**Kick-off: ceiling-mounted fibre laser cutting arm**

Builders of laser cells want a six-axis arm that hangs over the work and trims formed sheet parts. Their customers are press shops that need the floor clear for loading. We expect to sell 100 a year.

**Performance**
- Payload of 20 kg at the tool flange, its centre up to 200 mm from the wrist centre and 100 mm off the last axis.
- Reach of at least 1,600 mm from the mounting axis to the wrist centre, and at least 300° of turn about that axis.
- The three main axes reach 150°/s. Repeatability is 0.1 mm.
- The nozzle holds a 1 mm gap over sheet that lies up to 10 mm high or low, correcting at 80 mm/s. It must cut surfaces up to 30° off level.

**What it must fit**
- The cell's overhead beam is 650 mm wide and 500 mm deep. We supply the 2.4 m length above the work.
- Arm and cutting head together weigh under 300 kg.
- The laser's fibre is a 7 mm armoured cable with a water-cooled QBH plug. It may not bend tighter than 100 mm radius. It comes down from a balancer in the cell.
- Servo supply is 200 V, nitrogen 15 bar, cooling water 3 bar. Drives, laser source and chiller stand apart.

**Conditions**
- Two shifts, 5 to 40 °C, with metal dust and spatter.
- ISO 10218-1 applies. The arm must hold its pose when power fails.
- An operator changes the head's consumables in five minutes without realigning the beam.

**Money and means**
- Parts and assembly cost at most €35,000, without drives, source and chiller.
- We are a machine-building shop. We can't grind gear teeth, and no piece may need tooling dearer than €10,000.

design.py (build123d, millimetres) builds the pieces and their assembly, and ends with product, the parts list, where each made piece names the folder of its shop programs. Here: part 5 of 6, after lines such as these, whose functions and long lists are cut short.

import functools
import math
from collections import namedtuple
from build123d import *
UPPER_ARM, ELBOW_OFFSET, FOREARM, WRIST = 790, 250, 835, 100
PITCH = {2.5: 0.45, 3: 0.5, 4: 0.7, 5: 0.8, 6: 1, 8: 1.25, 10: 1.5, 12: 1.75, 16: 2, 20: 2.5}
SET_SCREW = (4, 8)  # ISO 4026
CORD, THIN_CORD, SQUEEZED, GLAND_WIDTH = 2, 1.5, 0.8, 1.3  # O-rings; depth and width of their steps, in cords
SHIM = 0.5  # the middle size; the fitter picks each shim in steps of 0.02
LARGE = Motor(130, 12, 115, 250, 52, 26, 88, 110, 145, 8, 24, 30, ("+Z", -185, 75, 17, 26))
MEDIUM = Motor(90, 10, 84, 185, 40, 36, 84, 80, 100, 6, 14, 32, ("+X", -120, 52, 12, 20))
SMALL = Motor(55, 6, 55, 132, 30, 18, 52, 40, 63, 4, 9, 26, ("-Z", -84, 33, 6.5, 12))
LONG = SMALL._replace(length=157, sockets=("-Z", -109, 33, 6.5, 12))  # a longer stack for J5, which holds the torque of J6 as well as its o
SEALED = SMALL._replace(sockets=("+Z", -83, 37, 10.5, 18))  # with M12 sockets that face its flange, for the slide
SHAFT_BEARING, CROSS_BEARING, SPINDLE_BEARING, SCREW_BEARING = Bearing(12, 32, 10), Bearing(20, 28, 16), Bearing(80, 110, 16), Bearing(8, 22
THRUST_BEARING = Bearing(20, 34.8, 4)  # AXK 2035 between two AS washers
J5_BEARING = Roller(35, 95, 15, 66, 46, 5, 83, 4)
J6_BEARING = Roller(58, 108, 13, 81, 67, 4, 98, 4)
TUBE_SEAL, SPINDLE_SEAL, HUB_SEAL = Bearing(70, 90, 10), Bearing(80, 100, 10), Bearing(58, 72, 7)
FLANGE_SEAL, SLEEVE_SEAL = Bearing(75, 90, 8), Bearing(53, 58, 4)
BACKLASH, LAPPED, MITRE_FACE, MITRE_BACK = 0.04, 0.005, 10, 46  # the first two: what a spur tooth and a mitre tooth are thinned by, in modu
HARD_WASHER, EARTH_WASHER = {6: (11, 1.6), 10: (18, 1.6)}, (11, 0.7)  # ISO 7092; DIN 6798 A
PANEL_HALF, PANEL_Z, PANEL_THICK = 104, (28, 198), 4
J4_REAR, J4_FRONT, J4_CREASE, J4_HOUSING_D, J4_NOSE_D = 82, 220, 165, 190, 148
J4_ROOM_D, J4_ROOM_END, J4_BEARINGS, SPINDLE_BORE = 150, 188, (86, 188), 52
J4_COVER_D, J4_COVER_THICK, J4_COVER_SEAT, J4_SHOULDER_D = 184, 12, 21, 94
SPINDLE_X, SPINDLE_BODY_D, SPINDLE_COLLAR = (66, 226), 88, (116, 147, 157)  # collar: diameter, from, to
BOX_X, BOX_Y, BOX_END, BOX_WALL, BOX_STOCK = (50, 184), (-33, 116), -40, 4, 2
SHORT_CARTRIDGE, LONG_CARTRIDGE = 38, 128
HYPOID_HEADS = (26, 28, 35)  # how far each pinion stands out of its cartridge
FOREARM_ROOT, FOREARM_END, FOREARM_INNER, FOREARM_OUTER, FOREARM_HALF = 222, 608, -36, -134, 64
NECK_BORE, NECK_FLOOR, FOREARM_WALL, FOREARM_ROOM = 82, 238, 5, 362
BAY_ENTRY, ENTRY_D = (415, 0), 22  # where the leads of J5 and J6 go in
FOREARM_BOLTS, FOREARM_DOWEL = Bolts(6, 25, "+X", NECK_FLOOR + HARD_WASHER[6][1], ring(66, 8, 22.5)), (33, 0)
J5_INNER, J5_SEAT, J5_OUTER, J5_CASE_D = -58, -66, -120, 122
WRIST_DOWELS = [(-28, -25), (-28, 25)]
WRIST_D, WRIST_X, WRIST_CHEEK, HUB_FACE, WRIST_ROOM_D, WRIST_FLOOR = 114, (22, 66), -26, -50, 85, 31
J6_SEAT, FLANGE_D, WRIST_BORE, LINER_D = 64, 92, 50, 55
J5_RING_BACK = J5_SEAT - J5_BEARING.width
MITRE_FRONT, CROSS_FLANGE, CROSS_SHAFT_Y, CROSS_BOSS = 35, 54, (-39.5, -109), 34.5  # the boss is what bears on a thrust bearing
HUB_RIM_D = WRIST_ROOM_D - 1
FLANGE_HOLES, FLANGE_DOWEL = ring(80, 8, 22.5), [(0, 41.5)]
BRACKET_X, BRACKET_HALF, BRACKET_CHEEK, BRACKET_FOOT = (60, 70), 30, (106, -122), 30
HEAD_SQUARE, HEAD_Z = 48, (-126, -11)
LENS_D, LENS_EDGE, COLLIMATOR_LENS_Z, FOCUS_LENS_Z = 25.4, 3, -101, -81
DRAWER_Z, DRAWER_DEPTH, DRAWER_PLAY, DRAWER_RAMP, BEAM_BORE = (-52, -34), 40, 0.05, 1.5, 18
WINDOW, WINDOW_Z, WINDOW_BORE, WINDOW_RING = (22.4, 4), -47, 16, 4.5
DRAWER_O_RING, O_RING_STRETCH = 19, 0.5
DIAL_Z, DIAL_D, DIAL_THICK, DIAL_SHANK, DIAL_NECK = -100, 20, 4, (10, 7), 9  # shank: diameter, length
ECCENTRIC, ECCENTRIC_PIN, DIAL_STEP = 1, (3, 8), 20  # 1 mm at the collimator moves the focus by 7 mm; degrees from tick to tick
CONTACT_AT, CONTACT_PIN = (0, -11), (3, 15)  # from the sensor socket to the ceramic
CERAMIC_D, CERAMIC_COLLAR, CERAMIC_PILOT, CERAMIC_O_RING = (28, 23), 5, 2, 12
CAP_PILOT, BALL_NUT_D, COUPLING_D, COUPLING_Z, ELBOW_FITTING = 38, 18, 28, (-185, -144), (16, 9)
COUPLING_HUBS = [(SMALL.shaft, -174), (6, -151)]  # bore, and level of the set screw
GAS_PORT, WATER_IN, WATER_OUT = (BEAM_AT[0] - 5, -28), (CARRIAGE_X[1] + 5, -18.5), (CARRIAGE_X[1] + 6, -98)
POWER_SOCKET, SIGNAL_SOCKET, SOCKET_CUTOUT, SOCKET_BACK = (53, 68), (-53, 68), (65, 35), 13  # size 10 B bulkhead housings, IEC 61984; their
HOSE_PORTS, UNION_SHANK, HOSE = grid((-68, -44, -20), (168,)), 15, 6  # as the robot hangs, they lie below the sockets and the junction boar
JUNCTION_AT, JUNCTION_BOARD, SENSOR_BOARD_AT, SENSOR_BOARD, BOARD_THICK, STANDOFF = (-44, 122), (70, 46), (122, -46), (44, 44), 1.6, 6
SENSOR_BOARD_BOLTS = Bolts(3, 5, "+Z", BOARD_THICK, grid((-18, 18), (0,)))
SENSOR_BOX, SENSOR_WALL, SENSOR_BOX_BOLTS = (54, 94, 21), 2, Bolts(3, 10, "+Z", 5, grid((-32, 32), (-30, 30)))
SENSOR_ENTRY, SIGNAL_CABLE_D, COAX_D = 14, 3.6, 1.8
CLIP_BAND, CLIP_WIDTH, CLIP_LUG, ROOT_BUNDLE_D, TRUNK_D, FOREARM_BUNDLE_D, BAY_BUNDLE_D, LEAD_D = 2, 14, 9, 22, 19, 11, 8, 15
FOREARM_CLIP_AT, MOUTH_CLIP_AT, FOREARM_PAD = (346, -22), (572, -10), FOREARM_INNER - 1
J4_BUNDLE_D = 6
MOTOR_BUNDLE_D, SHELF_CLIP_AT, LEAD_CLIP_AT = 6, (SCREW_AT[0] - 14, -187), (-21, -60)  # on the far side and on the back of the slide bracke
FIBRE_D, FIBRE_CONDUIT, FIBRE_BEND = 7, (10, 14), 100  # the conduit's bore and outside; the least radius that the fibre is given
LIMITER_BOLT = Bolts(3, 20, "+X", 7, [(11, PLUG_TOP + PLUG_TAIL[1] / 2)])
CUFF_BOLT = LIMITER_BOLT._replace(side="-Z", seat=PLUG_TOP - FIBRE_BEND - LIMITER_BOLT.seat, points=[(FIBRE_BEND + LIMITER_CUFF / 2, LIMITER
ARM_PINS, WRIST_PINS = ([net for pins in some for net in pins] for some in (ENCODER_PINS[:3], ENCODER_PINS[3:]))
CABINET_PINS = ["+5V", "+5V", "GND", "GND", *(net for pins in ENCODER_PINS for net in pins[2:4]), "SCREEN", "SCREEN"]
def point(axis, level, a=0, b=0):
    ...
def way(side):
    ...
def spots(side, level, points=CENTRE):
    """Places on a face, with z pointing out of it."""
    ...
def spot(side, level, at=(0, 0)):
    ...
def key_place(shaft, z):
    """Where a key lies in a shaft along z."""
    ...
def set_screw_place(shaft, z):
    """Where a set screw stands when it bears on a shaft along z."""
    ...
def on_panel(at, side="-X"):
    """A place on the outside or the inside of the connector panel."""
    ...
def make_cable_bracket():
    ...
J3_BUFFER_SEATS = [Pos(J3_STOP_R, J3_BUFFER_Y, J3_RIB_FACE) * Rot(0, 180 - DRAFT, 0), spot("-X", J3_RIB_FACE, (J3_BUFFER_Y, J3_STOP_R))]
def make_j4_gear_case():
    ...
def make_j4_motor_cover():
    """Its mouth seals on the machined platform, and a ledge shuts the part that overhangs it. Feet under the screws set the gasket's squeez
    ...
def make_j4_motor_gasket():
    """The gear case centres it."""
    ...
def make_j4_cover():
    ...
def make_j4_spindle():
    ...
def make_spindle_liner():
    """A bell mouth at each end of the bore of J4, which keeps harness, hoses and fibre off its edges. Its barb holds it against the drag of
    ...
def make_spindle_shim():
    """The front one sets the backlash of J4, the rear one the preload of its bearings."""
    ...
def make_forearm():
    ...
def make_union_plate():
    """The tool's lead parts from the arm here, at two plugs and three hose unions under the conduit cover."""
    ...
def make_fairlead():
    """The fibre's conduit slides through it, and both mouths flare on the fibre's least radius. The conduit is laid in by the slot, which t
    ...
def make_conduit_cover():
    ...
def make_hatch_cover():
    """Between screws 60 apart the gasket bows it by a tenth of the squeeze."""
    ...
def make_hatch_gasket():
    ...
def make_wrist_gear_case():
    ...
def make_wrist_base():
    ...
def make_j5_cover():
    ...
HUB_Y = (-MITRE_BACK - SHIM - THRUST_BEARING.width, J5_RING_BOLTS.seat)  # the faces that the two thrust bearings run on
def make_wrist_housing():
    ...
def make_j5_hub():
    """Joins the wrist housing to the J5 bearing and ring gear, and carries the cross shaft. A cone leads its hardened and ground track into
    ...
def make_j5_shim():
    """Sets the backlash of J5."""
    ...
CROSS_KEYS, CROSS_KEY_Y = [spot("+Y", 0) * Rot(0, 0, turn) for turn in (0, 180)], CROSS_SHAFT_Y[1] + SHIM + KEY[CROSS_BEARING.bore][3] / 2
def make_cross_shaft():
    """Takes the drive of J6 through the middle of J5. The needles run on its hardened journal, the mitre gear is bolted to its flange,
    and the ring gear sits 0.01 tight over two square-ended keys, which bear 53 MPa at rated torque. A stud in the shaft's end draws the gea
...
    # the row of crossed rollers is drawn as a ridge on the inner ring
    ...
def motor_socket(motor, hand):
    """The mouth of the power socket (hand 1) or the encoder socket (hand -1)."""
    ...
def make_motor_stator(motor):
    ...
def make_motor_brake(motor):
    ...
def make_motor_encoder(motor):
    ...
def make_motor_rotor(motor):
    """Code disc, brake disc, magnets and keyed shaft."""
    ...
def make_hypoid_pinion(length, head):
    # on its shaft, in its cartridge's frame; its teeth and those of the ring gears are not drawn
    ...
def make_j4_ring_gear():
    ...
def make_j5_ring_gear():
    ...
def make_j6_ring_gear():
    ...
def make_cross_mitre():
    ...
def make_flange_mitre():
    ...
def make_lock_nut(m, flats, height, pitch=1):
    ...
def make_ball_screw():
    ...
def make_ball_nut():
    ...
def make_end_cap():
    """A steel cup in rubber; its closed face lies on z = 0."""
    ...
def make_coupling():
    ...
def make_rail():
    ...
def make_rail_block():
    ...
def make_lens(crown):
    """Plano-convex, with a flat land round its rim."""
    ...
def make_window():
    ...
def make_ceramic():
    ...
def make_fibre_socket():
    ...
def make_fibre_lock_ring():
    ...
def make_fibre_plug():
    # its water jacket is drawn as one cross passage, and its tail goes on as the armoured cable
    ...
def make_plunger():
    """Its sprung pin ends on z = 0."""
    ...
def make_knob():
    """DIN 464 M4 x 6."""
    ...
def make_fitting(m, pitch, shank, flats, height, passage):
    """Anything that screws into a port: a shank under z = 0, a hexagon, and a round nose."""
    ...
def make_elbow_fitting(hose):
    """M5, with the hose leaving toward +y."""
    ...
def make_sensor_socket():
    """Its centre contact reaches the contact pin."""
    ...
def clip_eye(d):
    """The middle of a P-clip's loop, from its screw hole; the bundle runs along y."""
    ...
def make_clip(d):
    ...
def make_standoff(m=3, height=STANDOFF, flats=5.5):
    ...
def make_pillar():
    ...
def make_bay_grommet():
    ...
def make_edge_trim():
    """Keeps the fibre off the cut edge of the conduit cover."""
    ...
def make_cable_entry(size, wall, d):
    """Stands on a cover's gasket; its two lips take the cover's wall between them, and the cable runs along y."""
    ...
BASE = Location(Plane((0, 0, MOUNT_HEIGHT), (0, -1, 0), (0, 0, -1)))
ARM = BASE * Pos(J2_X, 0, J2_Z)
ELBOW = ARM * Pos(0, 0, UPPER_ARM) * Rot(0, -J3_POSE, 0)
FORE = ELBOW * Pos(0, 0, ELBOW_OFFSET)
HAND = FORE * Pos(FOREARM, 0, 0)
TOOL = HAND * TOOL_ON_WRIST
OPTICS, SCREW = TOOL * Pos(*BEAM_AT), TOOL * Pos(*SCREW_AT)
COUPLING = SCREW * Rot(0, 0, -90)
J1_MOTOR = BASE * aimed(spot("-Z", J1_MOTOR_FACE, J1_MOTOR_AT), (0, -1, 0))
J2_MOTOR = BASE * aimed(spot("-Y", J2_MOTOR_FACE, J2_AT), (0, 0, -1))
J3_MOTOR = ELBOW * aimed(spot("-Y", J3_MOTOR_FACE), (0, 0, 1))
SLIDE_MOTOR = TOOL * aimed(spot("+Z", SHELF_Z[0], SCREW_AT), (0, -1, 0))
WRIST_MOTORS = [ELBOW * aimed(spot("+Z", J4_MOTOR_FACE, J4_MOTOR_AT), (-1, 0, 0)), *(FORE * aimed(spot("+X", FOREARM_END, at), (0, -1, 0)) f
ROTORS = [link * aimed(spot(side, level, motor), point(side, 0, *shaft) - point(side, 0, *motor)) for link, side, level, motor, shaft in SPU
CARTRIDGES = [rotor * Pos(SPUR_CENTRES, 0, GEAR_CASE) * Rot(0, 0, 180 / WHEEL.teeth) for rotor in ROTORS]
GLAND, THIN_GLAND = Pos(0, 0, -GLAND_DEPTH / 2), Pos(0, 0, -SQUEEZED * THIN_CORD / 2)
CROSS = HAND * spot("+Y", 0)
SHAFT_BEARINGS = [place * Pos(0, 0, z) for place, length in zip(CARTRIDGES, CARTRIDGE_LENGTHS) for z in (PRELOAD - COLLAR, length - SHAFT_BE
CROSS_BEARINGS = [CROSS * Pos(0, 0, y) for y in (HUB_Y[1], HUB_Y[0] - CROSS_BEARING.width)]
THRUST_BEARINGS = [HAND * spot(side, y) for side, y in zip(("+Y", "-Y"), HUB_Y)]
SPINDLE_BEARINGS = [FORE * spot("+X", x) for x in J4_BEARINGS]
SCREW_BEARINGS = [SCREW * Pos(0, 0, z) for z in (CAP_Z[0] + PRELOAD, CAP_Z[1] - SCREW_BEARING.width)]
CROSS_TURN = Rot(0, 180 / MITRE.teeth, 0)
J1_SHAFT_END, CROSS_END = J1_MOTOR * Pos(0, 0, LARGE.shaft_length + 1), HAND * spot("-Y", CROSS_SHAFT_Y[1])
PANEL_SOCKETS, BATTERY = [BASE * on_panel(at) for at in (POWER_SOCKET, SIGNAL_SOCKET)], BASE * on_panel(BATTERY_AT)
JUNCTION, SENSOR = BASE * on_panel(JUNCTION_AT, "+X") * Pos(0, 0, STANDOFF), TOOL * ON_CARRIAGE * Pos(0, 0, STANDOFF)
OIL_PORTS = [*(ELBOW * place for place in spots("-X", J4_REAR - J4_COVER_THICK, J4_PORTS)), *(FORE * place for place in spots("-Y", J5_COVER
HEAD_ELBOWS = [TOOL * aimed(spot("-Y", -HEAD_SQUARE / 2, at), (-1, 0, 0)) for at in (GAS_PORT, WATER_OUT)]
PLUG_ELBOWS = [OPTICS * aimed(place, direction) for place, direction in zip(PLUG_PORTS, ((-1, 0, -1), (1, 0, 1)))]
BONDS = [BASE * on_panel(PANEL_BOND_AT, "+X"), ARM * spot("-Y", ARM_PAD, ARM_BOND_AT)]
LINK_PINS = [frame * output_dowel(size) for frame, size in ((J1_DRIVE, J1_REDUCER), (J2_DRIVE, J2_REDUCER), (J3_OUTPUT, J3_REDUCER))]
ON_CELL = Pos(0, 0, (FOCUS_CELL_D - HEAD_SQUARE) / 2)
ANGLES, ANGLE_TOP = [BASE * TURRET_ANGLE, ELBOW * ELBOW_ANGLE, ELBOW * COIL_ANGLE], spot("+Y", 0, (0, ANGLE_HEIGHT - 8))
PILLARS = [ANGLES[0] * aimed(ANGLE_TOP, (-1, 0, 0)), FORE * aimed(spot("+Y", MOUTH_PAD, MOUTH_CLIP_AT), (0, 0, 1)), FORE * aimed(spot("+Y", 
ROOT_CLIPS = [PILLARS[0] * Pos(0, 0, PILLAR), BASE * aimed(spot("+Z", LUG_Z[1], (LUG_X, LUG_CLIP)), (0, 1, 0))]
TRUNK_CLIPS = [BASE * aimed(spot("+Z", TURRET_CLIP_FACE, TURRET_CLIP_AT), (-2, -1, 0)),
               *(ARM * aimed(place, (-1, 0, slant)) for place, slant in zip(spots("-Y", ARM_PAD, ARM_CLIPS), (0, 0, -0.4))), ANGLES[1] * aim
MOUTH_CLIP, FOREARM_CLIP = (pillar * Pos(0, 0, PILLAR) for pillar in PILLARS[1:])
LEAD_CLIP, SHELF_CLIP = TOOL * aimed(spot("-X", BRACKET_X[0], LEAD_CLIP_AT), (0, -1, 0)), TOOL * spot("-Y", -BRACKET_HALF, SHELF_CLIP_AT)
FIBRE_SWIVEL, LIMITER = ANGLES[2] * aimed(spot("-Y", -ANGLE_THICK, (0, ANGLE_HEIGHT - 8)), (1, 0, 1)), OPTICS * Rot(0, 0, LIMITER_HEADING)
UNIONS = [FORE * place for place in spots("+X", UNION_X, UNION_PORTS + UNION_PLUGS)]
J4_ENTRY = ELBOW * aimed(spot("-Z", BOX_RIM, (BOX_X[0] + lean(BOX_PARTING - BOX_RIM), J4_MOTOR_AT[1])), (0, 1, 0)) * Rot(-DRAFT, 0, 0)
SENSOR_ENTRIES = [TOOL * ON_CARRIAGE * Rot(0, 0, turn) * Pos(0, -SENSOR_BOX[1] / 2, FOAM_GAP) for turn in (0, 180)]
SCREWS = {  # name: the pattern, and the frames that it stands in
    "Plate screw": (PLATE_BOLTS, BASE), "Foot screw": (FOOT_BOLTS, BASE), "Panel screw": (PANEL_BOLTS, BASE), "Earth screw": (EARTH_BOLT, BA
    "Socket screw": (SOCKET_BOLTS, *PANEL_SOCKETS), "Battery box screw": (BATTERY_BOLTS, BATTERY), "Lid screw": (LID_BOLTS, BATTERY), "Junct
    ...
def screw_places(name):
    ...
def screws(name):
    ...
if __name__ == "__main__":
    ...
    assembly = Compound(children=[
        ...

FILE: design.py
        *[place * make_ball_bearing_ring(SHAFT_BEARING, True) for place in SHAFT_BEARINGS],  # Shaft bearing outer ring
        *[place * make_ball_bearing_ring(SHAFT_BEARING, False) for place in SHAFT_BEARINGS],  # Shaft bearing inner ring

        CARTRIDGES[0] * make_hypoid_pinion(SHORT_CARTRIDGE, HYPOID_HEADS[0]),  # J4 hypoid pinion-1
        FORE * make_j4_ring_gear(),  # J4 ring gear-1
        FORE * make_j4_spindle(),  # J4 spindle-1
        *[FORE * place * make_spindle_liner() for place in (spot("-X", SPINDLE_X[0]), spot("+X", NECK_FLOOR))],  # Spindle liner
        *[place * make_ball_bearing_ring(SPINDLE_BEARING, True) for place in SPINDLE_BEARINGS],  # Spindle bearing outer ring
        *[place * make_ball_bearing_ring(SPINDLE_BEARING, False) for place in SPINDLE_BEARINGS],  # Spindle bearing inner ring
        *[FORE * spot("+X", x) * make_spindle_shim() for x in (J4_BEARINGS[0] - SHIM, J4_BEARINGS[1] + SPINDLE_BEARING.width)],  # Spindle shim
        *[FORE * place * make_lip_seal(SPINDLE_SEAL) for place in (spot("+X", J4_REAR - J4_COVER_THICK), spot("-X", J4_FRONT))],  # Spindle seal
        ELBOW * make_j4_cover(),  # J4 cover-1
        FORE * spot("-X", J4_REAR) * GLAND * make_o_ring(J4_ROOM_D),  # J4 cover O-ring-1
        ELBOW * make_j4_gear_case(),  # J4 gear case-1
        ELBOW * make_j4_motor_cover(),  # J4 motor cover-1
        ELBOW * make_j4_motor_gasket(),  # J4 motor gasket-1
        J4_ENTRY * make_cable_entry(ENTRY_D, BOX_WALL, J4_BUNDLE_D),  # Cable entry-1
        *[place * make_fitting(10, 1, 8, 14, 4, 0) for place in OIL_PORTS[::2]],  # Oil plug
        *[place * make_fitting(10, 1, 7, 14, 5, 0) for place in OIL_PORTS[1::2]],  # Sight glass

        FORE * make_forearm(),  # Forearm-1
        FORE * make_conduit_cover(),  # Conduit cover-1
        FORE * make_union_plate(),  # Union plate-1
        FORE * make_fairlead(),  # Fairlead-1
        *[place * make_fitting(12, 1, UNION_SHANK, 15, 14, HOSE) for place in UNIONS[:3]],  # Bulkhead fitting
        UNIONS[3] * make_fitting(12, 1, UNION_SHANK, 17, 12, 0),  # Lead power plug-1
        UNIONS[4] * make_fitting(12, 1, UNION_SHANK, 15, 12, 0),  # Lead signal plug-1
        *[place * spot("-Z", -PANEL_THICK) * make_lock_nut(12, 17, 4) for place in UNIONS],  # Panel nut
        FORE * make_hatch_cover(),  # Hatch cover-1
        FORE * make_hatch_gasket(),  # Hatch gasket-1
        FORE * spot("+Y", FOREARM_PAD, BAY_ENTRY) * make_bay_grommet(),  # Bay grommet-1
        *[FORE * place * make_washer(6, HARD_WASHER[6]) for place in spots("+X", NECK_FLOOR, FOREARM_BOLTS.points)],  # Forearm washer
        *[FORE * place * make_dowel(5, 12) for place in spots("+X", FOREARM_END - 7, WRIST_DOWELS)],  # Dowel
        FORE * make_wrist_gear_case(),  # Wrist gear case-1
        FORE * make_wrist_base(),  # Wrist base-1
        CARTRIDGES[1] * make_hypoid_pinion(LONG_CARTRIDGE, HYPOID_HEADS[1]),  # J5 hypoid pinion-1
        CARTRIDGES[2] * make_hypoid_pinion(LONG_CARTRIDGE, HYPOID_HEADS[2]),  # J6 hypoid pinion-1
        HAND * spot("-Y", J5_SEAT) * make_roller_bearing_ring(J5_BEARING, True),  # J5 bearing outer ring-1
        HAND * spot("-Y", J5_SEAT) * make_roller_bearing_ring(J5_BEARING, False),  # J5 bearing inner ring-1
        HAND * spot("-Y", J5_INNER) * make_lip_seal(HUB_SEAL),  # Hub seal-1
        HAND * spot("-Y", J5_RING_BACK) * make_j5_shim(),  # J5 shim-1
        HAND * make_j5_ring_gear(),  # J5 ring gear-1
        FORE * make_j5_cover(),  # J5 cover-1
        HAND * spot("-Y", J5_OUTER) * GLAND * make_o_ring(J5_BEARING.d),  # J5 cover O-ring-1

        HAND * make_wrist_housing(),  # Wrist housing-1
        HAND * make_j5_hub(),  # J5 hub-1
        HAND * spot("-Y", HUB_FACE) * GLAND * make_o_ring(HUB_RIM_D),  # Hub O-ring-1
        HAND * CROSS_TURN * make_cross_shaft(),  # Cross shaft-1
        *[HAND * CROSS_TURN * place * key_place(CROSS_BEARING.bore, CROSS_KEY_Y) * make_key(CROSS_BEARING.bore, "B") for place in CROSS_KEYS],  # Cross key
        *[place * make_needle_bearing_ring(CROSS_BEARING, True) for place in CROSS_BEARINGS],  # Cross bearing outer ring
        *[place * make_needle_bearing_ring(CROSS_BEARING, False) for place in CROSS_BEARINGS],  # Cross bearing inner ring
        *[place * make_thrust_bearing_ring(THRUST_BEARING, True) for place in THRUST_BEARINGS],  # Thrust bearing outer ring
        *[place * make_thrust_bearing_ring(THRUST_BEARING, False) for place in THRUST_BEARINGS],  # Thrust bearing inner ring
        *[CROSS * Pos(0, 0, y) * make_cross_shim() for y in (-MITRE_BACK - SHIM, HUB_Y[1] - THRUST_BEARING.width - SHIM, CROSS_SHAFT_Y[1])],  # Cross shim
        CROSS_END * make_washer(6),  # Cross shaft washer-1
        HAND * CROSS_TURN * make_j6_ring_gear(),  # J6 ring gear-1
        HAND * CROSS_TURN * spot("-Y", 0) * make_cross_mitre(),  # Cross mitre gear-1
        HAND * spot("+X", 0) * make_flange_mitre(),  # Flange mitre gear-1
        HAND * spot("+X", J6_SEAT) * make_roller_bearing_ring(J6_BEARING, True),  # J6 bearing outer ring-1
        HAND * spot("+X", J6_SEAT) * make_roller_bearing_ring(J6_BEARING, False),  # J6 bearing inner ring-1
        HAND * spot("-X", J6_SEAT - 1) * make_lip_seal(FLANGE_SEAL),  # Flange seal-1
        HAND * make_wrist_sleeve(),  # Wrist sleeve-1
        HAND * make_wrist_liner(),  # Wrist liner-1
        HAND * spot("+X", WRIST_FLOOR - GLAND_WIDTH * CORD / 2) * make_o_ring(LINER_D),  # Liner O-ring-1
        HAND * spot("-X", J6_SEAT + 4 + SLEEVE_SEAL.width) * make_lip_seal(SLEEVE_SEAL),  # Sleeve seal-1
        HAND * make_tool_flange(),  # Tool flange-1
        HAND * spot("+X", WRIST - 7, FLANGE_DOWEL[0]) * make_dowel(5, 12),  # Dowel-3

        HAND * make_tool_adapter(),  # Tool adapter-1
        HAND * make_adapter_liner(),  # Adapter liner-1
        TOOL * make_tool_wedge(),  # Tool wedge-1
        TOOL * make_slide_bracket(),  # Slide bracket-1
        TOOL * make_slide_body(),  # Slide body-1
        TOOL * make_slide_wiper(),  # Slide wiper-1
        SCREW * Pos(0, 0, BRACKET_FOOT) * make_end_cap(),  # End cap-1
        TOOL * make_bearing_cap(),  # Bearing cap-1
        *[place * make_ball_bearing_ring(SCREW_BEARING, True) for place in SCREW_BEARINGS],  # Slide bearing outer ring
        *[place * make_ball_bearing_ring(SCREW_BEARING, False) for place in SCREW_BEARINGS],  # Slide bearing inner ring
        SCREW_BEARINGS[0] * Pos(0, 0, SCREW_BEARING.width) * make_slide_spacer(),  # Slide spacer-1
        SCREW * make_ball_screw(),  # Ball screw-1
        TOOL * make_ball_nut(),  # Ball nut-1
        SCREW_BEARINGS[0] * spot("-Z", 0) * make_lock_nut(8, 13, 4),  # Slide lock nut-1
        COUPLING * make_coupling(),  # Coupling-1
        *[COUPLING * set_screw_place(*hub) * make_set_screw() for hub in COUPLING_HUBS],  # Set screw
        SLIDE_MOTOR * make_motor_stator(SEALED),  # Slide motor stator-1
        SLIDE_MOTOR * make_motor_brake(SEALED),  # Slide motor brake-1
        SLIDE_MOTOR * make_motor_encoder(SEALED),  # Slide motor encoder-1
        SLIDE_MOTOR * make_motor_rotor(SEALED),  # Slide motor rotor-1
        TOOL * make_rail(),  # Rail-1
        TOOL * make_rail_block(),  # Rail block-1
        TOOL * make_carriage(),  # Carriage-1
        TOOL * make_rail_guard(),  # Rail guard-1
        *[SENSOR * Pos(*at, -STANDOFF) * make_standoff() for at in SENSOR_BOARD_BOLTS.points],  # Standoff
        SENSOR * make_sensor_board(),  # Sensor board-1
        TOOL * ON_CARRIAGE * make_sensor_cover(),  # Sensor cover-1
        TOOL * ON_CARRIAGE * make_sensor_gasket(),  # Sensor gasket-1
        SENSOR_ENTRIES[0] * make_cable_entry(SENSOR_ENTRY, SENSOR_WALL, SIGNAL_CABLE_D),  # Sensor entry-1
        SENSOR_ENTRIES[1] * make_cable_entry(SENSOR_ENTRY, SENSOR_WALL, COAX_D),  # Coax entry-1

        TOOL * make_head_block(),  # Head block-1
        OPTICS * spot("-Z", FOCUS_LENS_Z + LENS_EDGE) * make_lens(0.6),  # Focusing lens-1
        OPTICS * make_focusing_cell(),  # Focusing cell-1
        *[TOOL * place * ON_CELL * Pos(0, 0, SET_SCREW[1]) * make_set_screw() for place in CENTRING[:2]],  # Centring screw
        *[TOOL * place * ON_CELL * make_plunger() for place in CENTRING[2:]],  # Spring plunger
        *[OPTICS * place * make_lens_ring() for place in (spot("-Z", FOCUS_LENS_Z), spot("+Z", COLLIMATOR_LENS_Z + LENS_EDGE))],  # Lens ring
        OPTICS * Pos(0, 0, LENS_SPRING_Z[0]) * make_lens_spring(),  # Lens spring-1
        OPTICS * Pos(0, 0, COLLIMATOR_LENS_Z) * make_lens(1.7),  # Collimating lens-1
        OPTICS * make_collimator_cell(),  # Collimator cell-1
        TOOL * DIAL_SEAT * make_focus_dial(),  # Focus dial-1
        TOOL * DIAL_SEAT * Pos(ECCENTRIC, 0, -DIAL_SHANK[1] - 2.5) * make_dowel(*ECCENTRIC_PIN),  # Eccentric pin-1
        TOOL * DIAL_LOCK * Pos(0, 0, SET_SCREW[1] + (DIAL_NECK - HEAD_SQUARE) / 2) * make_set_screw(),  # Set screw-3
        OPTICS * make_collimator_tube(),  # Collimator tube-1
        OPTICS * make_fibre_socket(),  # Fibre socket-1
        OPTICS * make_fibre_plug(),  # Fibre plug-1
        OPTICS * make_fibre_lock_ring(),  # Fibre lock ring-1
        TOOL * make_window_drawer(),  # Window drawer-1
        OPTICS * Pos(0, 0, WINDOW_Z) * make_window(),  # Protective window-1
        OPTICS * spot("-Z", WINDOW_Z) * make_window_ring(),  # Window ring-1
        TOOL * DRAWER_KNOB * make_knob(),  # Drawer knob-1
        OPTICS * spot("-Z", WINDOW_Z + WINDOW[1]) * GLAND * make_o_ring(WINDOW_BORE),  # Window O-ring-1
        OPTICS * spot("+Z", DRAWER_Z[1]) * GLAND * make_o_ring(DRAWER_O_RING),  # Drawer O-ring-1
        OPTICS * make_nose_tube(),  # Nose tube-1
        OPTICS * make_sensor_body(),  # Sensor body-1
        OPTICS * SENSOR_SOCKET * make_sensor_socket(),  # Sensor socket-1
        OPTICS * spot("-Z", CERAMIC_Z[0], CONTACT_AT) * make_dowel(*CONTACT_PIN),  # Contact pin-1
        OPTICS * Pos(0, 0, CERAMIC_Z[0]) * GLAND * make_o_ring(CERAMIC_O_RING),  # Ceramic O-ring-1
        OPTICS * make_ceramic(),  # Ceramic insulator-1
        OPTICS * make_lock_ring(),  # Lock ring-1
        OPTICS * make_nozzle(),  # Nozzle-1
        HEAD_ELBOWS[0] * make_elbow_fitting(HOSE),  # Gas elbow-1
        *[place * make_elbow_fitting(HOSE) for place in (HEAD_ELBOWS[1], *PLUG_ELBOWS)],  # Water elbow
        TOOL * spot("-Z", HEAD_Z[0], WATER_IN) * make_fitting(5, 0.8, 4, 10, 14, 2.5),  # Water fitting-1

        *[place * make_cable_bracket() for place in ANGLES],  # Cable bracket
        *[place * make_pillar() for place in PILLARS],  # Clip pillar

        *[place * make_clip(ROOT_BUNDLE_D) for place in ROOT_CLIPS],  # Root clip
        *[place * make_clip(TRUNK_D) for place in TRUNK_CLIPS],  # Trunk clip
        FOREARM_CLIP * make_clip(FOREARM_BUNDLE_D),  # Forearm clip-1
        *[place * make_clip(LEAD_D) for place in (LEAD_CLIP, MOUTH_CLIP)],  # Lead clip
        SHELF_CLIP * make_clip(MOTOR_BUNDLE_D),  # Shelf clip-1
        FIBRE_SWIVEL * make_clip(FIBRE_CONDUIT[1]),  # Fibre swivel-1
        LIMITER * make_bend_limiter(),  # Bend limiter-1
        LIMITER * spot("-X", -LIMITER_BOLT.seat, LIMITER_BOLT.points[0]) * make_lock_nut(3, 5.5, 2.4, PITCH[3]),  # Limiter nut-1
        LIMITER * spot("+Z", CUFF_NUT_Z, CUFF_BOLT.points[0]) * make_lock_nut(3, 5.5, 2.4, PITCH[3]),  # Limiter nut-2
        FORE * make_edge_trim(),  # Edge trim-1

        *screws("Plate screw"),  # Plate screw
        *screws("Foot screw"),  # Foot screw
        *screws("Panel screw"),  # Panel screw
        *screws("Earth screw"),  # Earth screw
        *screws("Tube screw"),  # Tube screw
        *screws("Socket screw"),  # Socket screw
        *screws("Battery box screw"),  # Battery box screw
        *screws("Lid screw"),  # Lid screw
        *screws("Junction screw"),  # Junction screw
        *screws("J1 output screw"),  # J1 output screw
        *screws("J1 case screw"),  # J1 case screw
        *screws("J1 wheel screw"),  # J1 wheel screw
        *screws("J1 motor screw"),  # J1 motor screw
        *screws("J1 pinion screw"),  # J1 pinion screw
        *screws("J1 stop screw"),  # J1 stop screw
        *screws("Bond screw"),  # Bond screw
        *screws("J2 case screw"),  # J2 case screw
        *screws("J2 motor screw"),  # J2 motor screw
        *screws("J2 output screw"),  # J2 output screw
        *screws("J2 cover screw"),  # J2 cover screw
        *screws("Index screw"),  # Index screw
        *screws("J2 input screw"),  # J2 input screw
        *screws("J3 case screw"),  # J3 case screw
        *screws("J3 motor screw"),  # J3 motor screw
        *screws("J3 output screw"),  # J3 output screw
        *screws("J3 cover screw"),  # J3 cover screw
        *screws("J3 input screw"),  # J3 input screw
        *screws("Duct screw"),  # Duct screw
        *screws("Bracket screw"),  # Bracket screw
        *screws("Clip screw"),  # Clip screw
        *screws("Fairlead screw"),  # Fairlead screw
        *screws("Lug screw"),  # Lug screw
        *screws("Union plate screw"),  # Union plate screw
        *screws("J4 cover screw"),  # J4 cover screw
        *screws("J4 ring screw"),  # J4 ring screw
        *screws("J4 case screw"),  # J4 case screw
        *screws("J4 motor screw"),  # J4 motor screw
        *screws("Motor cover screw"),  # Motor cover screw
        *screws("Shaft end screw"),  # Shaft end screw
        *screws("Forearm screw"),  # Forearm screw
        *screws("Hatch screw"),  # Hatch screw
        *screws("Upper conduit screw"),  # Upper conduit screw
        *screws("Lower conduit screw"),  # Lower conduit screw
        *screws("Wrist screw"),  # Wrist screw
        *screws("Wrist case screw"),  # Wrist case screw
        *screws("Mitre screw"),  # Mitre screw
        *screws("Wrist motor screw"),  # Wrist motor screw
        *screws("J5 bearing screw"),  # J5 bearing screw
        *screws("J5 cover screw"),  # J5 cover screw
        *screws("J5 ring screw"),  # J5 ring screw
        *screws("Hub screw"),  # Hub screw
        *screws("Cross shaft screw"),  # Cross shaft screw
        *screws("J6 bearing screw"),  # J6 bearing screw
        *screws("Flange screw"),  # Flange screw
        *screws("Adapter screw"),  # Adapter screw
        *screws("Wedge screw"),  # Wedge screw
        *screws("Slide bracket screw"),  # Slide bracket screw
        *screws("Slide body screw"),  # Slide body screw
        *screws("Slide motor screw"),  # Slide motor screw
        *screws("Bearing cap screw"),  # Bearing cap screw
        *screws("Nut screw"),  # Nut screw
        *screws("Rail screw"),  # Rail screw
        *screws("Carriage screw"),  # Carriage screw
        *screws("Head screw"),  # Head screw
        *screws("Drawer screw"),  # Drawer screw
        *screws("Limiter screw"),  # Limiter screw
        *screws("Cuff screw"),  # Cuff screw
        *screws("Guard screw"),  # Guard screw
        *screws("Sensor board screw"),  # Sensor board screw
        *screws("Sensor cover screw"),  # Sensor cover screw
    ])

    # ======== Order of assembly; each step also names the body that its copies move with
    # Cap screws are of class 12.9. All screws and lock nuts but those for earth, the optics, the drawer and the battery lid go in with thread locker,
    # which also seals the through holes of the J3 motor and the J5 bearing and the threads of the nose tube; product has no word for it
    # Flange sealant goes on both faces of the J6 bearing's inner ring; J1 to J3 are filled with grease, J4 and the wrist with oil; none is a piece
    # The encoders are mastered with a fixture between the dowels of the foot and the tool flange; the zero marks across each joint find the turn again
    bodies, joins = {"base": []}, []

    def at(frame, *p):
        return [round(v, 3) for v in (frame * Pos(*p)).position]

    def offset(frame, *p):
        return [round(v, 6) for v in (frame * Pos(*p)).position - frame.position]

    def toward(frame, side="+Z"):
        return offset(frame, way(side))

    def put(body, names, frame=None, side="+Z", travel=60, **more):
        """One step; body and names are single, or lists of the same length."""
        names = [names] if isinstance(names, str) else names
        for owner, name in zip([body] * len(names) if isinstance(body, str) else body, names):
            bodies.setdefault(owner, []).append(name)
        return {"put": names, **({"from": toward(frame, side), "travel": travel} if frame else {}), **more}

    def copies(name, *numbers):
        return [f"{name}-{n}" for n in numbers]

    def drive(body, name, *numbers, travel=None):
        """The step that drives these screws, or all of that name."""
        places = screw_places(name)
        numbers = numbers or range(1, len(places) + 1)
        return put(body, copies(name, *numbers), places[numbers[0] - 1], travel=travel or SCREWS[name][0].length + 45)

    def drive_behind_wrist(name):
        """Screws that are set in from the side, ahead of the wrist's flange, and turned by a ball-ended driver."""
        points = SCREWS[name][0].points
        return [put("forearm", [f"{name}-{n}" for n, (y, _) in enumerate(points, 1) if (y > FOREARM_INNER) == (aside > 0)],
                    path=[offset(FORE, 80, y, 0) for y in (0, aside)]) for aside in (120, -40)]
    
    def group(name, *steps):
        return {"group": name, "steps": list(steps)}

    def mount(name, frame, side, travel):
        return {"put": ["@" + name], "from": toward(frame, side), "travel": travel}

    def pressed(step, *seats):
        joins.extend([name, seat, "press"] for name, seat in zip(step["put"], seats))
        return step

    def snapped(step, seat):
        joins.append([*step["put"], seat, "snap"])
        return step

    def bearing(name, n, fixed, turning, seats, frame, side, travel=40):
        """seats: what the outer ring is pressed into, and what the inner ring is pressed on unless a nut or screw clamps it."""
        return pressed(put([fixed, turning], [f"{name} outer ring-{n}", f"{name} inner ring-{n}"], frame, side, travel), *seats)

    def motor(size, n, fixed, rotor, *way_in):
        return put([fixed, fixed, fixed, rotor], [f"{size} motor {part}-{n}" for part in ("stator", "brake", "encoder", "rotor")], *way_in)

    def reducer(n, case, carrier, turning):
        """The reducer of J1, J2 or J3 takes its dowel on the bench, with the back of its carrier on the anvil."""
        parts = [f"J{n} reducer {part}-1" for part in ("case", "carrier", "input")]
        return [put([case, carrier, turning], parts), pins(carrier, parts[1], LINK_PINS[n - 1], "+Z", n, name="Link dowel")]

    def pins(body, seat, frame, side, *numbers, name="Locating pin"):
        return pressed(put(body, copies(name, *numbers), frame, side, 20), *[seat] * len(numbers))

    def shimmed(n, link, frame, side, travel):
        """The cartridge of J4, J5 or J6 goes in between its two shims."""
        return [put(link, f"Cartridge shim-{2 * n - 1}", frame, side), mount(f"J{n + 3} cartridge", frame, side, travel),
                put(link, f"Cartridge shim-{2 * n}", frame, side), put(link, f"Cartridge O-ring-{n}", frame, side)]

    def wrist_drive(n, link, size, copy, servo):
        """The motor and the pinion cartridge of J4, J5 or J6, each built on the bench."""
        axis, rotor, place = f"J{n + 3}", ROTORS[n - 1], CARTRIDGES[n - 1]
        spin, shaft, sleeve, pinion = f"{axis} rotor", f"{axis} pinion", f"{size} cartridge-{copy}", f"{axis} hypoid pinion-1"
        return [group(f"{axis} motor", motor(*servo, link, spin), put(spin, f"Small key-{n}", rotor, "+X"), put(spin, f"Motor pinion-{n}", rotor),
                      put(spin, f"Shaft end washer-{n}", rotor), drive(spin, "Shaft end screw", n)),
                group(f"{axis} cartridge", put(link, sleeve), bearing("Shaft bearing", 2 * n, link, shaft, [sleeve], place, "+Z"), put(shaft, pinion, place, "+Z", 200),
                      put(shaft, f"{size} spacer-{copy}", place, "-Z", 180), bearing("Shaft bearing", 2 * n - 1, link, shaft, [sleeve], place, "-Z"),
                      put(shaft, f"Pinion nut-{n}", place, "-Z"), put(shaft, f"Small key-{n + 3}", place, "+X"), put(shaft, f"Spur wheel-{n}", place, "-Z"),
                      put(shaft, f"Shaft end washer-{n + 3}", place, "-Z"), drive(shaft, "Shaft end screw", n + 3))]

    def clip(body, name, place, screw):
        return [put(body, name, place, travel=20), drive(body, "Clip screw", screw, travel=20)]

    order = [
        group("J1 gearing", *reducer(1, "turret", "base", "J1 input"), put("J1 input", "J1 centre gear-1", BASE), drive("J1 input", "J1 wheel screw")),
        group("J2 reducer", *reducer(2, "turret", "upper arm", "J2 rotor")), group("J3 reducer", *reducer(3, "elbow", "upper arm", "J3 rotor")),
        group("J1 motor", motor("Large", 1, "turret", "J1 rotor"), put("J1 rotor", "Large key-1", J1_MOTOR, "+X", 90), put("J1 rotor", "J1 pinion-1", J1_MOTOR),
              put("J1 rotor", "J1 pinion washer-1", J1_MOTOR), drive("J1 rotor", "J1 pinion screw")),
        group("J2 motor", motor("Large", 2, "turret", "J2 rotor"), put("J2 rotor", "Large key-2", J2_MOTOR, "+X", 90)),
        group("J3 motor", motor("Medium", 1, "elbow", "J3 rotor"), put("J3 rotor", "Medium key-1", J3_MOTOR, "+X")),
        *wrist_drive(1, "elbow", "Short", 1, ("Small", 1)), *wrist_drive(2, "forearm", "Long", 1, ("Long", 1)), *wrist_drive(3, "forearm", "Long", 2, ("Small", 2)),
        group("J1 stop pin", pressed(put("turret", "J1 stop pin-1"), "Turret-1"), pressed(put("turret", "J1 buffer-1", BASE, travel=70), "J1 stop pin-1")),
        group("J2 stop pin", pressed(put("upper arm", "J2 stop pin-1"), "Upper arm-1"), pressed(put("upper arm", "Buffer-1", ARM, "-Y", 100), "J2 stop pin-1")),
        group("turret", put("turret", "Turret-1"), mount("J1 stop pin", BASE, "-Z", 60), pressed(put("turret", "Tube seal-1", BASE, "-Z", 90), "Turret-1"), put("turret", "J1 case O-ring-1", BASE, "-Z"),
              mount("J1 gearing", BASE, "-Z", 90), drive("turret", "J1 case screw", travel=90)),
        group("upper arm", put("upper arm", "Upper arm-1"), mount("J2 stop pin", ARM, "+Y", 80), put("upper arm", copies("Grease plug", 2, 3), ARM, "-Y", 80)),
        group("spindle", put("forearm", "J4 spindle-1"), put("forearm", "J4 ring gear-1", FORE, "-X", 100), drive("forearm", "J4 ring screw", travel=100)),
        group("J4 cover", put("elbow", "J4 cover-1"), put("elbow", "Spindle shim-1", FORE, "+X"), bearing("Spindle bearing", 1, "elbow", "forearm", ["J4 cover-1", "J4 spindle-1"], FORE, "+X"),
              pressed(put("elbow", "Spindle seal-1", FORE, "-X"), "J4 cover-1"), put("elbow", ["Oil plug-1", "Sight glass-1"], FORE, "-X")),
        group("elbow", put("elbow", "Elbow housing-1"), put("elbow", "Spindle shim-2", FORE, "-X", 150),
              bearing("Spindle bearing", 2, "elbow", "forearm", ["Elbow housing-1", "J4 spindle-1"], FORE, "-X", 150),
              mount("spindle", FORE, "-X", 200), put("elbow", "J4 cover O-ring-1", FORE, "-X"), mount("J4 cover", FORE, "-X", 80), drive("elbow", "J4 cover screw"),
              pressed(put("elbow", "Spindle seal-2", FORE, "+X"), "Elbow housing-1"), snapped(put("forearm", "Spindle liner-1", FORE, "-X"), "J4 spindle-1"),
              *shimmed(1, "elbow", ELBOW, "-Z", 140), put("elbow", "J4 gear case-1", ELBOW, "-Z"), drive("elbow", "J4 case screw"),
              put("elbow", "Small motor O-ring-1", ELBOW, "-Z"), mount("J4 motor", ELBOW, "-Z", 80), drive("elbow", "J4 motor screw", travel=150),
              put("elbow", "J3 case O-ring-1", ELBOW, "-Y"), mount("J3 reducer", ELBOW, "-Y", 90), drive("elbow", "J3 case screw"),
              put("elbow", "Medium motor O-ring-1", ELBOW, "+Y", 200), put("elbow", "Grease nipple-3", ELBOW, "+Y"), mount("J3 motor", ELBOW, "+Y", 220),
              drive("elbow", "J3 motor screw", travel=200), drive("J3 rotor", "J3 input screw"),
              put("elbow", copies("Cable bracket", 2, 3), ELBOW, "-X"), drive("elbow", "Bracket screw", 3, 4, 5, 6),
              *(put("elbow", f"J3 buffer-{n}", ELBOW * place, travel=20) for n, place in enumerate(J3_BUFFER_SEATS, 1))),
        group("J5 hub", put("wrist", "J5 hub-1"), bearing("Cross bearing", 2, "wrist", "cross shaft", ["J5 hub-1"], HAND, "+Y"),
              bearing("Cross bearing", 1, "wrist", "cross shaft", ["J5 hub-1"], HAND, "-Y")),
        group("cross shaft", put("cross shaft", "Cross shaft-1"), put("cross shaft", "Cross mitre gear-1", HAND, "+Y"), drive("cross shaft", "Mitre screw"),
              put("cross shaft", "Cross shim-1", HAND, "-Y", 80), bearing("Thrust bearing", 1, "wrist", "cross shaft", [], HAND, "-Y", 80), mount("J5 hub", HAND, "-Y", 80),
              bearing("Thrust bearing", 2, "wrist", "cross shaft", [], HAND, "-Y"), put("cross shaft", "Cross shim-2", HAND, "-Y"),
              put("cross shaft", "Cross key-1", HAND * CROSS_TURN, "+X"), put("cross shaft", "Cross key-2", HAND * CROSS_TURN, "-X")),
        group("sleeve", pressed(put("wrist", "Wrist sleeve-1"), "Wrist housing-1"), snapped(put("wrist", "Wrist liner-1", HAND, "-X"), "Wrist sleeve-1")),
        group("wrist", put("wrist", "Wrist housing-1"), put("wrist", "Liner O-ring-1", HAND, "+X"), mount("sleeve", HAND, "+X", 60),
              put("flange", "Flange mitre gear-1", HAND, "+X"), pressed(put("wrist", "Flange seal-1", HAND, "+X"), "Wrist housing-1"),
              put(["wrist", "flange"], ["J6 bearing outer ring-1", "J6 bearing inner ring-1"], HAND, "+X"), drive("wrist", "J6 bearing screw"),
              pressed(put("flange", "Sleeve seal-1", HAND, "+X"), "J6 bearing inner ring-1"),
              put("flange", "Tool flange-1", HAND, "+X"), drive("flange", "Flange screw"), pressed(put("flange", "Dowel-3", HAND, "+X"), "Tool flange-1"),
              pins("wrist", "Wrist housing-1", HAND, "-Y", 2), put("wrist", "Hub O-ring-1", HAND, "-Y"), mount("cross shaft", HAND, "-Y", 60), drive("wrist", "Hub screw")),
        group("wrist drive", put("forearm", "Wrist base-1"), pressed(put("forearm", "Hub seal-1", FORE, "+Y"), "Wrist base-1"),
              put(["forearm", "wrist"], ["J5 bearing outer ring-1", "J5 bearing inner ring-1"], FORE, "-Y", 80), drive("forearm", "J5 bearing screw"),
              mount("wrist", HAND, "+Y", 90), put("wrist", "J5 shim-1", FORE, "-Y"), put("wrist", "J5 ring gear-1", FORE, "-Y"), drive("wrist", "J5 ring screw"),
              *shimmed(2, "forearm", FORE, "-X", 190), *shimmed(3, "forearm", FORE, "-X", 190), put("forearm", "Wrist gear case-1", FORE, "-X"), *drive_behind_wrist("Wrist case screw"),
              pressed(put("cross shaft", "J6 ring gear-1", HAND, "-Y"), "Cross shaft-1"), put("cross shaft", "Cross shim-3", HAND, "-Y"),
              put("cross shaft", "Cross shaft washer-1", HAND, "-Y"), drive("cross shaft", "Cross shaft screw"),
              put("forearm", "J5 cover O-ring-1", FORE, "-Y"), put("forearm", "J5 cover-1", FORE, "-Y"), drive("forearm", "J5 cover screw"),
              put("forearm", ["Oil plug-2", "Sight glass-2"], FORE, "-Y"), put("forearm", copies("Small motor O-ring", 2, 3), FORE, "-X"),
              mount("J5 motor", FORE, "-X", 60), mount("J6 motor", FORE, "-X", 200), drive("forearm", "Wrist motor screw", travel=170)),
        group("adapter", put("flange", "Tool adapter-1"), snapped(put("flange", "Adapter liner-1", HAND, "-X"), "Tool adapter-1"), pins("flange", "Tool adapter-1", HAND, "+X", 3, 4),
              put("flange", "Tool wedge-1", HAND, "+X"), drive("flange", "Wedge screw"), pins("flange", "Tool wedge-1", TOOL, "+X", 5, 6)),
        group("bearing cap", put("flange", "Bearing cap-1"), bearing("Slide bearing", 1, "flange", "ball screw", ["Bearing cap-1"], TOOL, "-Z"),
              put("ball screw", "Slide spacer-1", TOOL), bearing("Slide bearing", 2, "flange", "ball screw", ["Bearing cap-1"], TOOL, "+Z")),
        # the screws of the ball nut are tightened last, with the carriage run up to the bearings, where the screw has centred the nut
        group("slide", put("flange", "Slide body-1"), put("flange", "Rail-1", TOOL, "+X"), drive("flange", "Rail screw"), put("head", "Rail block-1", TOOL, "-Z", 100),
              put("flange", "Slide wiper-1", TOOL, "-Y"), put("head", "Carriage-1", TOOL, "-Y", 80), drive("head", "Carriage screw"),
              mount("bearing cap", TOOL, "-Z", 70), drive("flange", "Bearing cap screw"), put(["ball screw", "head"], ["Ball screw-1", "Ball nut-1"], TOOL, "+Z", 200),
              put("ball screw", "Slide lock nut-1", TOOL, "-Z"), drive("head", "Nut screw", travel=120), pressed(put("flange", "End cap-1", TOOL), "Slide body-1"),
              put("head", "Rail guard-1", TOOL, "+Y"), drive("head", "Guard screw"),
              put("head", "Sensor gasket-1", SENSOR), put("head", copies("Standoff", 5, 6), SENSOR), put("head", "Sensor board-1", SENSOR), drive("head", "Sensor board screw")),
        group("drawer", put("head", "Window drawer-1"), put("head", "Window O-ring-1", TOOL, "-Z"), put("head", "Protective window-1", TOOL, "-Z"), put("head", "Window ring-1", TOOL, "-Z"),
              put("head", "Drawer O-ring-1", TOOL), put("head", "Drawer knob-1", TOOL, "+X")),
        group("dial", put("head", "Focus dial-1"), pressed(put("head", "Eccentric pin-1", TOOL, "-X"), "Focus dial-1")),
        group("fibre plug", put("head", "Fibre plug-1"), put("head", "Water elbow-2", TOOL, "+Y"), put("head", "Water elbow-3", TOOL, "-Y"),
              put("head", "Fibre lock ring-1", TOOL, turn={"at": at(OPTICS), "axis": toward(OPTICS), "angle": 90})),
        group("focusing optic", put("head", "Focusing cell-1"), put("head", "Focusing lens-1", TOOL, "-Z"), put("head", "Lens ring-1", TOOL, "-Z")),
        group("collimator", put("head", "Collimator cell-1"), put("head", "Collimating lens-1", TOOL), put("head", "Lens ring-2", TOOL)),
        group("head", put("head", "Head block-1"), mount("focusing optic", TOOL, "-Z", 70), put("head", "Lens spring-1", TOOL, "-Z"), mount("collimator", TOOL, "-Z", 60),
              mount("dial", TOOL, "+X", 20), put("head", "Set screw-3", TOOL, "+Y"),
              *(put("head", name, TOOL * place) for name, place in zip(copies("Centring screw", 1, 2) + copies("Spring plunger", 1, 2), CENTRING)),
              *(put("head", name, TOOL, "-Z") for name in ("Water fitting-1", "Collimator tube-1", "Fibre socket-1")),
              mount("fibre plug", TOOL, "-Z", 60), put("head", "Nose tube-1", TOOL), put("head", "Sensor body-1", TOOL),
              put("head", "Contact pin-1", TOOL), put("head", "Sensor socket-1", TOOL, "-Y"), put("head", "Ceramic O-ring-1", TOOL),
              put("head", "Ceramic insulator-1", TOOL), put("head", "Lock ring-1", TOOL), put("head", "Nozzle-1", TOOL), put("head", ["Gas elbow-1", "Water elbow-1"], TOOL, "-Y"),
              mount("drawer", TOOL, "+X", 60), drive("head", "Drawer screw")),
        group("panel", put("base", "Connector panel-1"), put("base", copies("Panel socket", 1, 2), BASE, "-X"), drive("base", "Socket screw"),
              put("base", "Battery box-1", BATTERY, travel=90), drive("base", "Battery box screw"), put("base", copies("Cell", 1, 2, 3, 4), BATTERY, travel=90),
              put("base", "Battery lid-1", BATTERY), drive("base", "Lid screw"), put("base", copies("Bulkhead fitting", 1, 2, 3), BASE, "-X"),
              put("base", copies("Panel nut", 1, 2, 3), BASE, "+X"), put("base", copies("Standoff", 1, 2, 3, 4), JUNCTION), put("base", "Junction board-1", JUNCTION), drive("base", "Junction screw"),
              drive("base", "Bond screw", 1)),
        group("root clamp", put("turret", "Cable bracket-1"), put("turret", "Clip pillar-1", PILLARS[0]), *clip("turret", "Root clip-1", ROOT_CLIPS[0], 1)),
        group("base clamp", put("base", "Clamp lug-1"), *clip("base", "Root clip-2", ROOT_CLIPS[1], 10)),
        group("union plate", put("forearm", "Union plate-1"), put("forearm", [*copies("Bulkhead fitting", 4, 5, 6), "Lead power plug-1", "Lead signal plug-1"], FORE, "+X"),
              put("forearm", copies("Panel nut", 4, 5, 6, 7, 8), FORE, "-X")),
        group("conduit", put("forearm", "Conduit cover-1"), put("forearm", "Edge trim-1", FORE, "+X")),
        group("beam", put("base", "Beam sole-1"), put("base", copies("Beam rib", 1, 2, 3, 4), BASE, "-Z"), put("base", "Beam web-1", BASE, "+X"), put("base", "Beam web-2", BASE, "-X"),
              put("base", "Beam top-1", BASE, "-Z"), put("base", "Mounting plate-1", BASE), drive("base", "Plate screw"),
              pressed(put("base", copies("Foot dowel", 1, 2), BASE), "Mounting plate-1", "Mounting plate-1")),

        put("base", "Base-1"), put("base", "J1 stop-1", BASE), drive("base", "J1 stop screw"),
        put("base", "J1 output O-ring-1", BASE), mount("turret", BASE, "+Z", 60), drive("base", "J1 output screw", travel=260),
        put("base", "Tube O-ring-1", BASE, "-Z", 230), put("base", "Cable tube-1", BASE, "-Z", 400), drive("base", "Tube screw", travel=230),
        pressed(put("base", "Grommet-1", BASE, "-Z", 190), "Cable tube-1"), pressed(put("base", "Grommet-2", BASE), "Cable tube-1"),
        put("base", "Grease plug-1", BASE, "-X", 90), put("turret", "Grease nipple-1", BASE), put("turret", "Grease nipple-2", BASE, "+Y"),
        mount("root clamp", BASE, "+Z", 60), drive("turret", "Bracket screw", 1, 2), *clip("turret", "Trunk clip-1", TRUNK_CLIPS[0], 2),
        put("turret", "Large motor O-ring-1", BASE), mount("J1 motor", BASE, "+Z", 330), drive("turret", "J1 motor screw", travel=290),
        put("turret", "J2 case O-ring-1", BASE, "-Y"), mount("J2 reducer", BASE, "-Y", 170), drive("turret", "J2 case screw"),
        put("turret", "Large motor O-ring-2", BASE, "+Y", 200), mount("J2 motor", BASE, "+Y", 230), drive("turret", "J2 motor screw", travel=280), drive("J2 rotor", "J2 input screw", travel=150),
        put("upper arm", "J2 output O-ring-1", ARM, "-Y"), mount("upper arm", ARM, "-Y", 90), put("upper arm", "J2 clamp ring-1", ARM, "-Y", 80),
        drive("upper arm", "J2 output screw", travel=110), put("upper arm", "J2 cover-1", ARM, "-Y"), drive("upper arm", "J2 cover screw"),
        put("upper arm", "J2 index-1", ARM, "+X"), drive("upper arm", "Index screw"),
        put("upper arm", "J3 output O-ring-1", ARM, "+Y"), mount("elbow", ARM, "+Y", 90), put("upper arm", copies("J3 output washer", *range(1, 7)), ARM, "-Y", 80),
        drive("upper arm", "J3 output screw", travel=110), put("upper arm", "J3 cover-1", ARM, "-Y"), drive("upper arm", "J3 cover screw"),
        pins("forearm", "J4 spindle-1", FORE, "+X", 1), put("forearm", "Forearm-1", FORE, "+X"),
        put("forearm", copies("Forearm washer", *range(1, 9)), FORE, "+X", 90), drive("forearm", "Forearm screw", travel=120), snapped(put("forearm", "Spindle liner-2", FORE, "+X", 120), "Forearm-1"),
        pressed(put("forearm", copies("Dowel", 1, 2), FORE, "+X"), "Forearm-1", "Forearm-1"), mount("wrist drive", FORE, "+X", 180), *drive_behind_wrist("Wrist screw"),
        mount("adapter", HAND, "+X", 40), drive("flange", "Adapter screw"), put("flange", "Slide bracket-1", TOOL, "+X"), drive("flange", "Slide bracket screw"),
        mount("slide", TOOL, "+X", 90), drive("flange", "Slide body screw", travel=22), put("ball screw", "Coupling-1", TOOL, "-Z", 80),
        motor("Slide", 1, "flange", "ball screw", TOOL, "-Z"), drive("flange", "Slide motor screw", travel=150), put("ball screw", copies("Set screw", 1, 2), TOOL, "+Y"),
        pins("head", "Carriage-1", TOOL, "+X", 7, 8), mount("head", TOOL, "+X", 60), drive("head", "Head screw"),
        put("head", "Bend limiter-1", TOOL, "-Z", 30), drive("head", "Limiter screw"), put("head", "Limiter nut-1", LIMITER, "-X", 15),
        *(step for n in (2, 3, 4) for step in clip("upper arm", f"Trunk clip-{n}", TRUNK_CLIPS[n - 1], n + 1)), *clip("elbow", "Trunk clip-5", TRUNK_CLIPS[4], 6),
        put("forearm", "Clip pillar-3", PILLARS[2]), *clip("forearm", "Forearm clip-1", FOREARM_CLIP, 7), *clip("flange", "Lead clip-1", LEAD_CLIP, 8),
        put("forearm", "Clip pillar-2", PILLARS[1]), *clip("forearm", "Lead clip-2", MOUTH_CLIP, 9), *clip("flange", "Shelf clip-1", SHELF_CLIP, 11),
        *clip("elbow", "Fibre swivel-1", FIBRE_SWIVEL, 12), drive("upper arm", "Bond screw", 2),
        mount("union plate", FORE, "+Y", 100), drive("forearm", "Union plate screw"),
        put("elbow", "J4 motor gasket-1", ELBOW, "-Z", 210), put("elbow", "Cable entry-1", ELBOW, "-Z", 20), put("head", ["Sensor entry-1", "Coax entry-1"], SENSOR, travel=20),
        pressed(put("forearm", "Bay grommet-1", FORE, "+Y"), "Forearm-1"),
        mount("base clamp", BASE, "-Z", 60), drive("base", "Lug screw"), mount("panel", BASE, "-X", 90), drive("base", "Panel screw"),
        put("base", "Earth washer-1", BASE, "-X"), drive("base", "Earth screw"), put("forearm", "Fairlead-1", FORE, "+Y"), drive("forearm", "Fairlead screw"),
        drive("head", "Cuff screw"), put("head", "Limiter nut-2", LIMITER, "+Z", 15),
        put("upper arm", "Cable duct-1", ARM, "-Y"), drive("upper arm", "Duct screw"), put("elbow", "J4 motor cover-1", ELBOW, "-Z", 210), drive("elbow", "Motor cover screw", travel=170),
        put("forearm", "Hatch gasket-1", FORE, "-Y"), put("forearm", "Hatch cover-1", FORE, "-Y"), drive("forearm", "Hatch screw"), mount("conduit", FORE, "+Y", 140),
        drive("forearm", "Upper conduit screw"), drive("forearm", "Lower conduit screw"), put("head", "Sensor cover-1", SENSOR), drive("head", "Sensor cover screw"),
        mount("beam", BASE, "-Z", 60), *(put("base", copies("Foot screw", *pair), path=[[0, 0, -50], [0, aside, -50]]) for pair, aside in (((1, 2), 250), ((3, 4), -250))),
    ]
    # the beam has MAG fillet welds; their beads are not drawn
    joins += [[name, other, "weld"] for name in copies("Beam web", 1, 2) for other in ("Beam sole-1", "Beam top-1", *copies("Beam rib", 1, 2, 3, 4))]
    joins += [[name, "Beam sole-1", "weld"] for name in copies("Beam rib", 1, 2, 3, 4)]
    joins += [["Edge trim-1", "Conduit cover-1", "clamp"], ["Bend limiter-1", "Fibre plug-1", "clamp"], ["Slide wiper-1", "Slide body-1", "glue"]]

    # ======== Wiring. The cabinet with the amplifiers, the laser source and the chiller stands apart: wires and hoses end at the connector panel.
    # The armoured process fibre is the source's own. It hangs 4 m from the cell's balancer to the swivel on the elbow, clear of J1 to J3; that length is left out with the source
    # From the swivel to the head it lies loose in a strip-wound conduit, whose turns lock at FIBRE_BEND; over the plug the bend limiter clamps its end and keeps that radius.
    # Nothing grips the conduit on the forearm: it slides in the spindle's liners and the fairlead, so the arc over the wrist draws what J5 and J6 need from the turn behind J4, and gives it back.
    # The swivel holds the conduit lengthwise and lets it turn, so that the roll of J4 and J6 spreads over the hanging length too
    # Rail              Source in the cabinet           Load                                        Reaches it by
    # 200 V, 3 phases   one amplifier stage a motor     J1, J2 12 A (peak 36), J3 5.5 A (17),       power socket, six pins a motor: U, V, W, PE
    #                                                   J4, J6 2.4 A (7.2), J5 3.6 A (7.2),         and the brake's two
    #                                                   slide 1.4 A (4.2)
    # 24 V, 4 A         brake contactor                 seven spring brakes, 0.3 to 0.9 A each      the same socket and motor plugs
    # 5 V, 1 A          amplifier's encoder supply      seven absolute encoders, 0.09 A each        signal socket, junction board, a screened cable each
    # 6 V               four D cells on the panel       all seven counts while power is off         junction board, the same cables
    # 12 V, 50 mA       height control                  sensor board; the gap returns by RS-485     signal socket, screened cable, guarded coax to the nozzle
    # Interlock         laser source                    opens if the QBH plug lifts or fibre breaks two cores in the fibre's armour
    # Earth: the cabinet's cable goes under the earth screw of the base; turret, elbow, forearm and slide have the PE cores of their motors, which sit on bare seats.
    # The upper arm, with its duct, has an earth wire of its own. The drain wires of the screens meet the panel through a standoff of the junction board.
    # The two-channel stop circuit in the cabinet (buttons, doors, enabling switch) drops the amplifier and brake contactors and blocks the laser.
    # The source cannot emit while the fibre's interlock is open.
    AXIS_NAMES = ["J1", "J2", "J3", "J4", "J5", "J6", "slide"]
    Lead = namedtuple("Lead", "copy frame size power encoder gauge amps")
    LEADS = [*(Lead(f"Large motor brake-{n}", frame, LARGE, "M23 6", "M12 8", 14, 12) for n, frame in ((1, J1_MOTOR), (2, J2_MOTOR))),
             Lead("Medium motor brake-1", J3_MOTOR, MEDIUM, "M17 6", "M12 8", 18, 5.5),
             *(Lead(copy, frame, size, "Nano-Fit 2x3", "DF11 2x3", gauge, amps) for frame, (copy, size, gauge, amps)
               in zip(WRIST_MOTORS, (("Small motor brake-1", SMALL, 22, 2.4), ("Long motor brake-1", LONG, 20, 3.6), ("Small motor brake-2", SMALL, 22, 2.4)))),
             Lead("Slide motor brake-1", SLIDE_MOTOR, SEALED, "M12 power 6", "M12 8", 22, 1.4)]
    POWER_CORES = [("U", "red"), ("V", "white"), ("W", "black"), ("PE", "green-yellow"), ("brake +", "orange"), ("brake -", "blue")]
    SIGNAL_COLOURS = ["red", "black", "blue", "violet", "orange", "grey"]

    def end(on, by, frame, *p, side="+Z", row="+Y", **more):
        return {"on": on, "by": by, "at": at(frame, *p), "out": toward(frame, side), "row": toward(frame, row), **more}

    def hose_end(copy, place):
        return end(copy, "fitting", place, 0, *ELBOW_FITTING, side="+Y", row="+X")

    def held(by, frame, d):
        return {"by": by, "at": at(frame, *clip_eye(d)), "along": toward(frame, "+Y")}

    def breakout(frame, p, along):
        return {"at": at(frame, *p), "along": toward(frame * Location(Plane(p, z_dir=along)))}

    def run(start, length, frame, points, finish, cover="sleeve"):
        return {"via": [start, length, *(at(frame, *p) for p in points), finish], **({"cover": cover} if cover else {})}

    def cable(kind, d, start, finish, nets=(), first_pins=(1, 1), amps=0.1):
        cores = [[net, *(str(pin + k) for pin in first_pins), colour, amps] for k, (net, colour) in enumerate(zip(nets, SIGNAL_COLOURS))]
        return {"kind": kind, "d": d, "from": start, "to": finish, **({"cores": cores} if cores else {})}

    def through_entry(by, frame, size, wall):
        return {"by": by, "at": at(frame, 0, wall / 2, size / 2), "along": toward(frame, "+Y")}

    def motor_ends(*axes):
        return {f"{AXIS_NAMES[n]} {name}": end(LEADS[n].copy, plug, LEADS[n].frame * motor_socket(LEADS[n].size, hand), row="+X", keyed="label", fitted_in_place=True)
                for n in axes for name, plug, hand in (("power", LEADS[n].power, 1), ("encoder", LEADS[n].encoder, -1))}

    def motor_wires(n, start, first_pin, finish):
        lead = LEADS[n]
        return [[f"{AXIS_NAMES[n]} {core}", f"{start}.{first_pin + k}", f"{finish}.{k + 1}", f"AWG{lead.gauge if k < 4 or lead.size == SEALED else 24} flex PTFE 600 V {colour}", lead.amps if k < 3 else 0.9 * (k > 3)]
                for k, (core, colour) in enumerate(POWER_CORES)]

    ENCODER_CABLE, SENSOR_CABLE, SLIDE = "6x0.08 screened torsion robot cable", "5x0.14 screened torsion robot cable", AXIS_NAMES.index("slide")
    HOSES = {"gas": "black PA hose 6x4", "cooling": "black PU hose 6x4", "return": "black PU hose 6x4"}
    LEAD_PLUGS = [("tool power", "Lead power plug-1", "M12 power 6", UNIONS[3]), ("tool signal", "Lead signal plug-1", "M12 12", UNIONS[4])]
    arm_ends = {
        **{name: end("Connector panel-1", "heavy-duty 42", place, 0, 0, -SOCKET_BACK, side="-Z", row="+X", drawn=f"Panel socket-{n}", amps=16, mm2=2.5, keyed="coding pins", fitted_in_place=True)
           for n, (name, place) in enumerate(zip(("power", "signal"), PANEL_SOCKETS), 1)},
        "arm encoders": {"board": "Junction board-1", "ref": "J1"}, "wrist encoders": {"board": "Junction board-1", "ref": "J4"}, "cabinet": {"board": "Junction board-1", "ref": "J2"},
        "panel earth": end("Connector panel-1", "ring M5", BONDS[0], side="-Y", row="+Z"), "arm earth": end("Upper arm-1", "ring M5", BONDS[1], side="+Y", row="+Z"),
        **{f"{name} port": end(f"Bulkhead fitting-{n}", "fitting", BASE * on_panel(port), 0, 0, -UNION_SHANK, side="-Z") for n, (name, port) in enumerate(zip(HOSES, HOSE_PORTS), 1)},
        **motor_ends(*range(SLIDE)),
        **{f"{name} union": end(f"Bulkhead fitting-{n}", "fitting", place, 0, 0, -UNION_SHANK, side="-Z") for n, (name, place) in enumerate(zip(HOSES, UNIONS), 4)},
        **{name: end(copy, kind, place, 0, 0, -UNION_SHANK, side="-Z", fitted_in_place=True) for name, copy, kind, place in LEAD_PLUGS},
    }
    arm_holds = {
        "root": breakout(BASE, (-52, -68, 27), (1, -0.2, -0.3)), "base": held("Root clip-2", ROOT_CLIPS[1], ROOT_BUNDLE_D),
        "turret": held("Root clip-1", ROOT_CLIPS[0], ROOT_BUNDLE_D), "shoulder": breakout(BASE, (92, 40, 452), (1, 0.2, -0.2)),
        **{f"clip {n}": held(f"Trunk clip-{n}", place, TRUNK_D) for n, place in enumerate(TRUNK_CLIPS, 1)},
        "elbow": breakout(ELBOW, (-8, 20, 180), (0, 0.6, -1)), "entry": through_entry("Cable entry-1", J4_ENTRY, ENTRY_D, BOX_WALL),
        "hoses": breakout(FORE, (440, 8, 22), (1, 0, 0)),
        "forearm": held("Forearm clip-1", FOREARM_CLIP, FOREARM_BUNDLE_D), "bay": {"by": "Bay grommet-1", **breakout(FORE, tuple(point("Y", FOREARM_PAD - 2.5, *BAY_ENTRY)), (0, -1, 0))},
    }
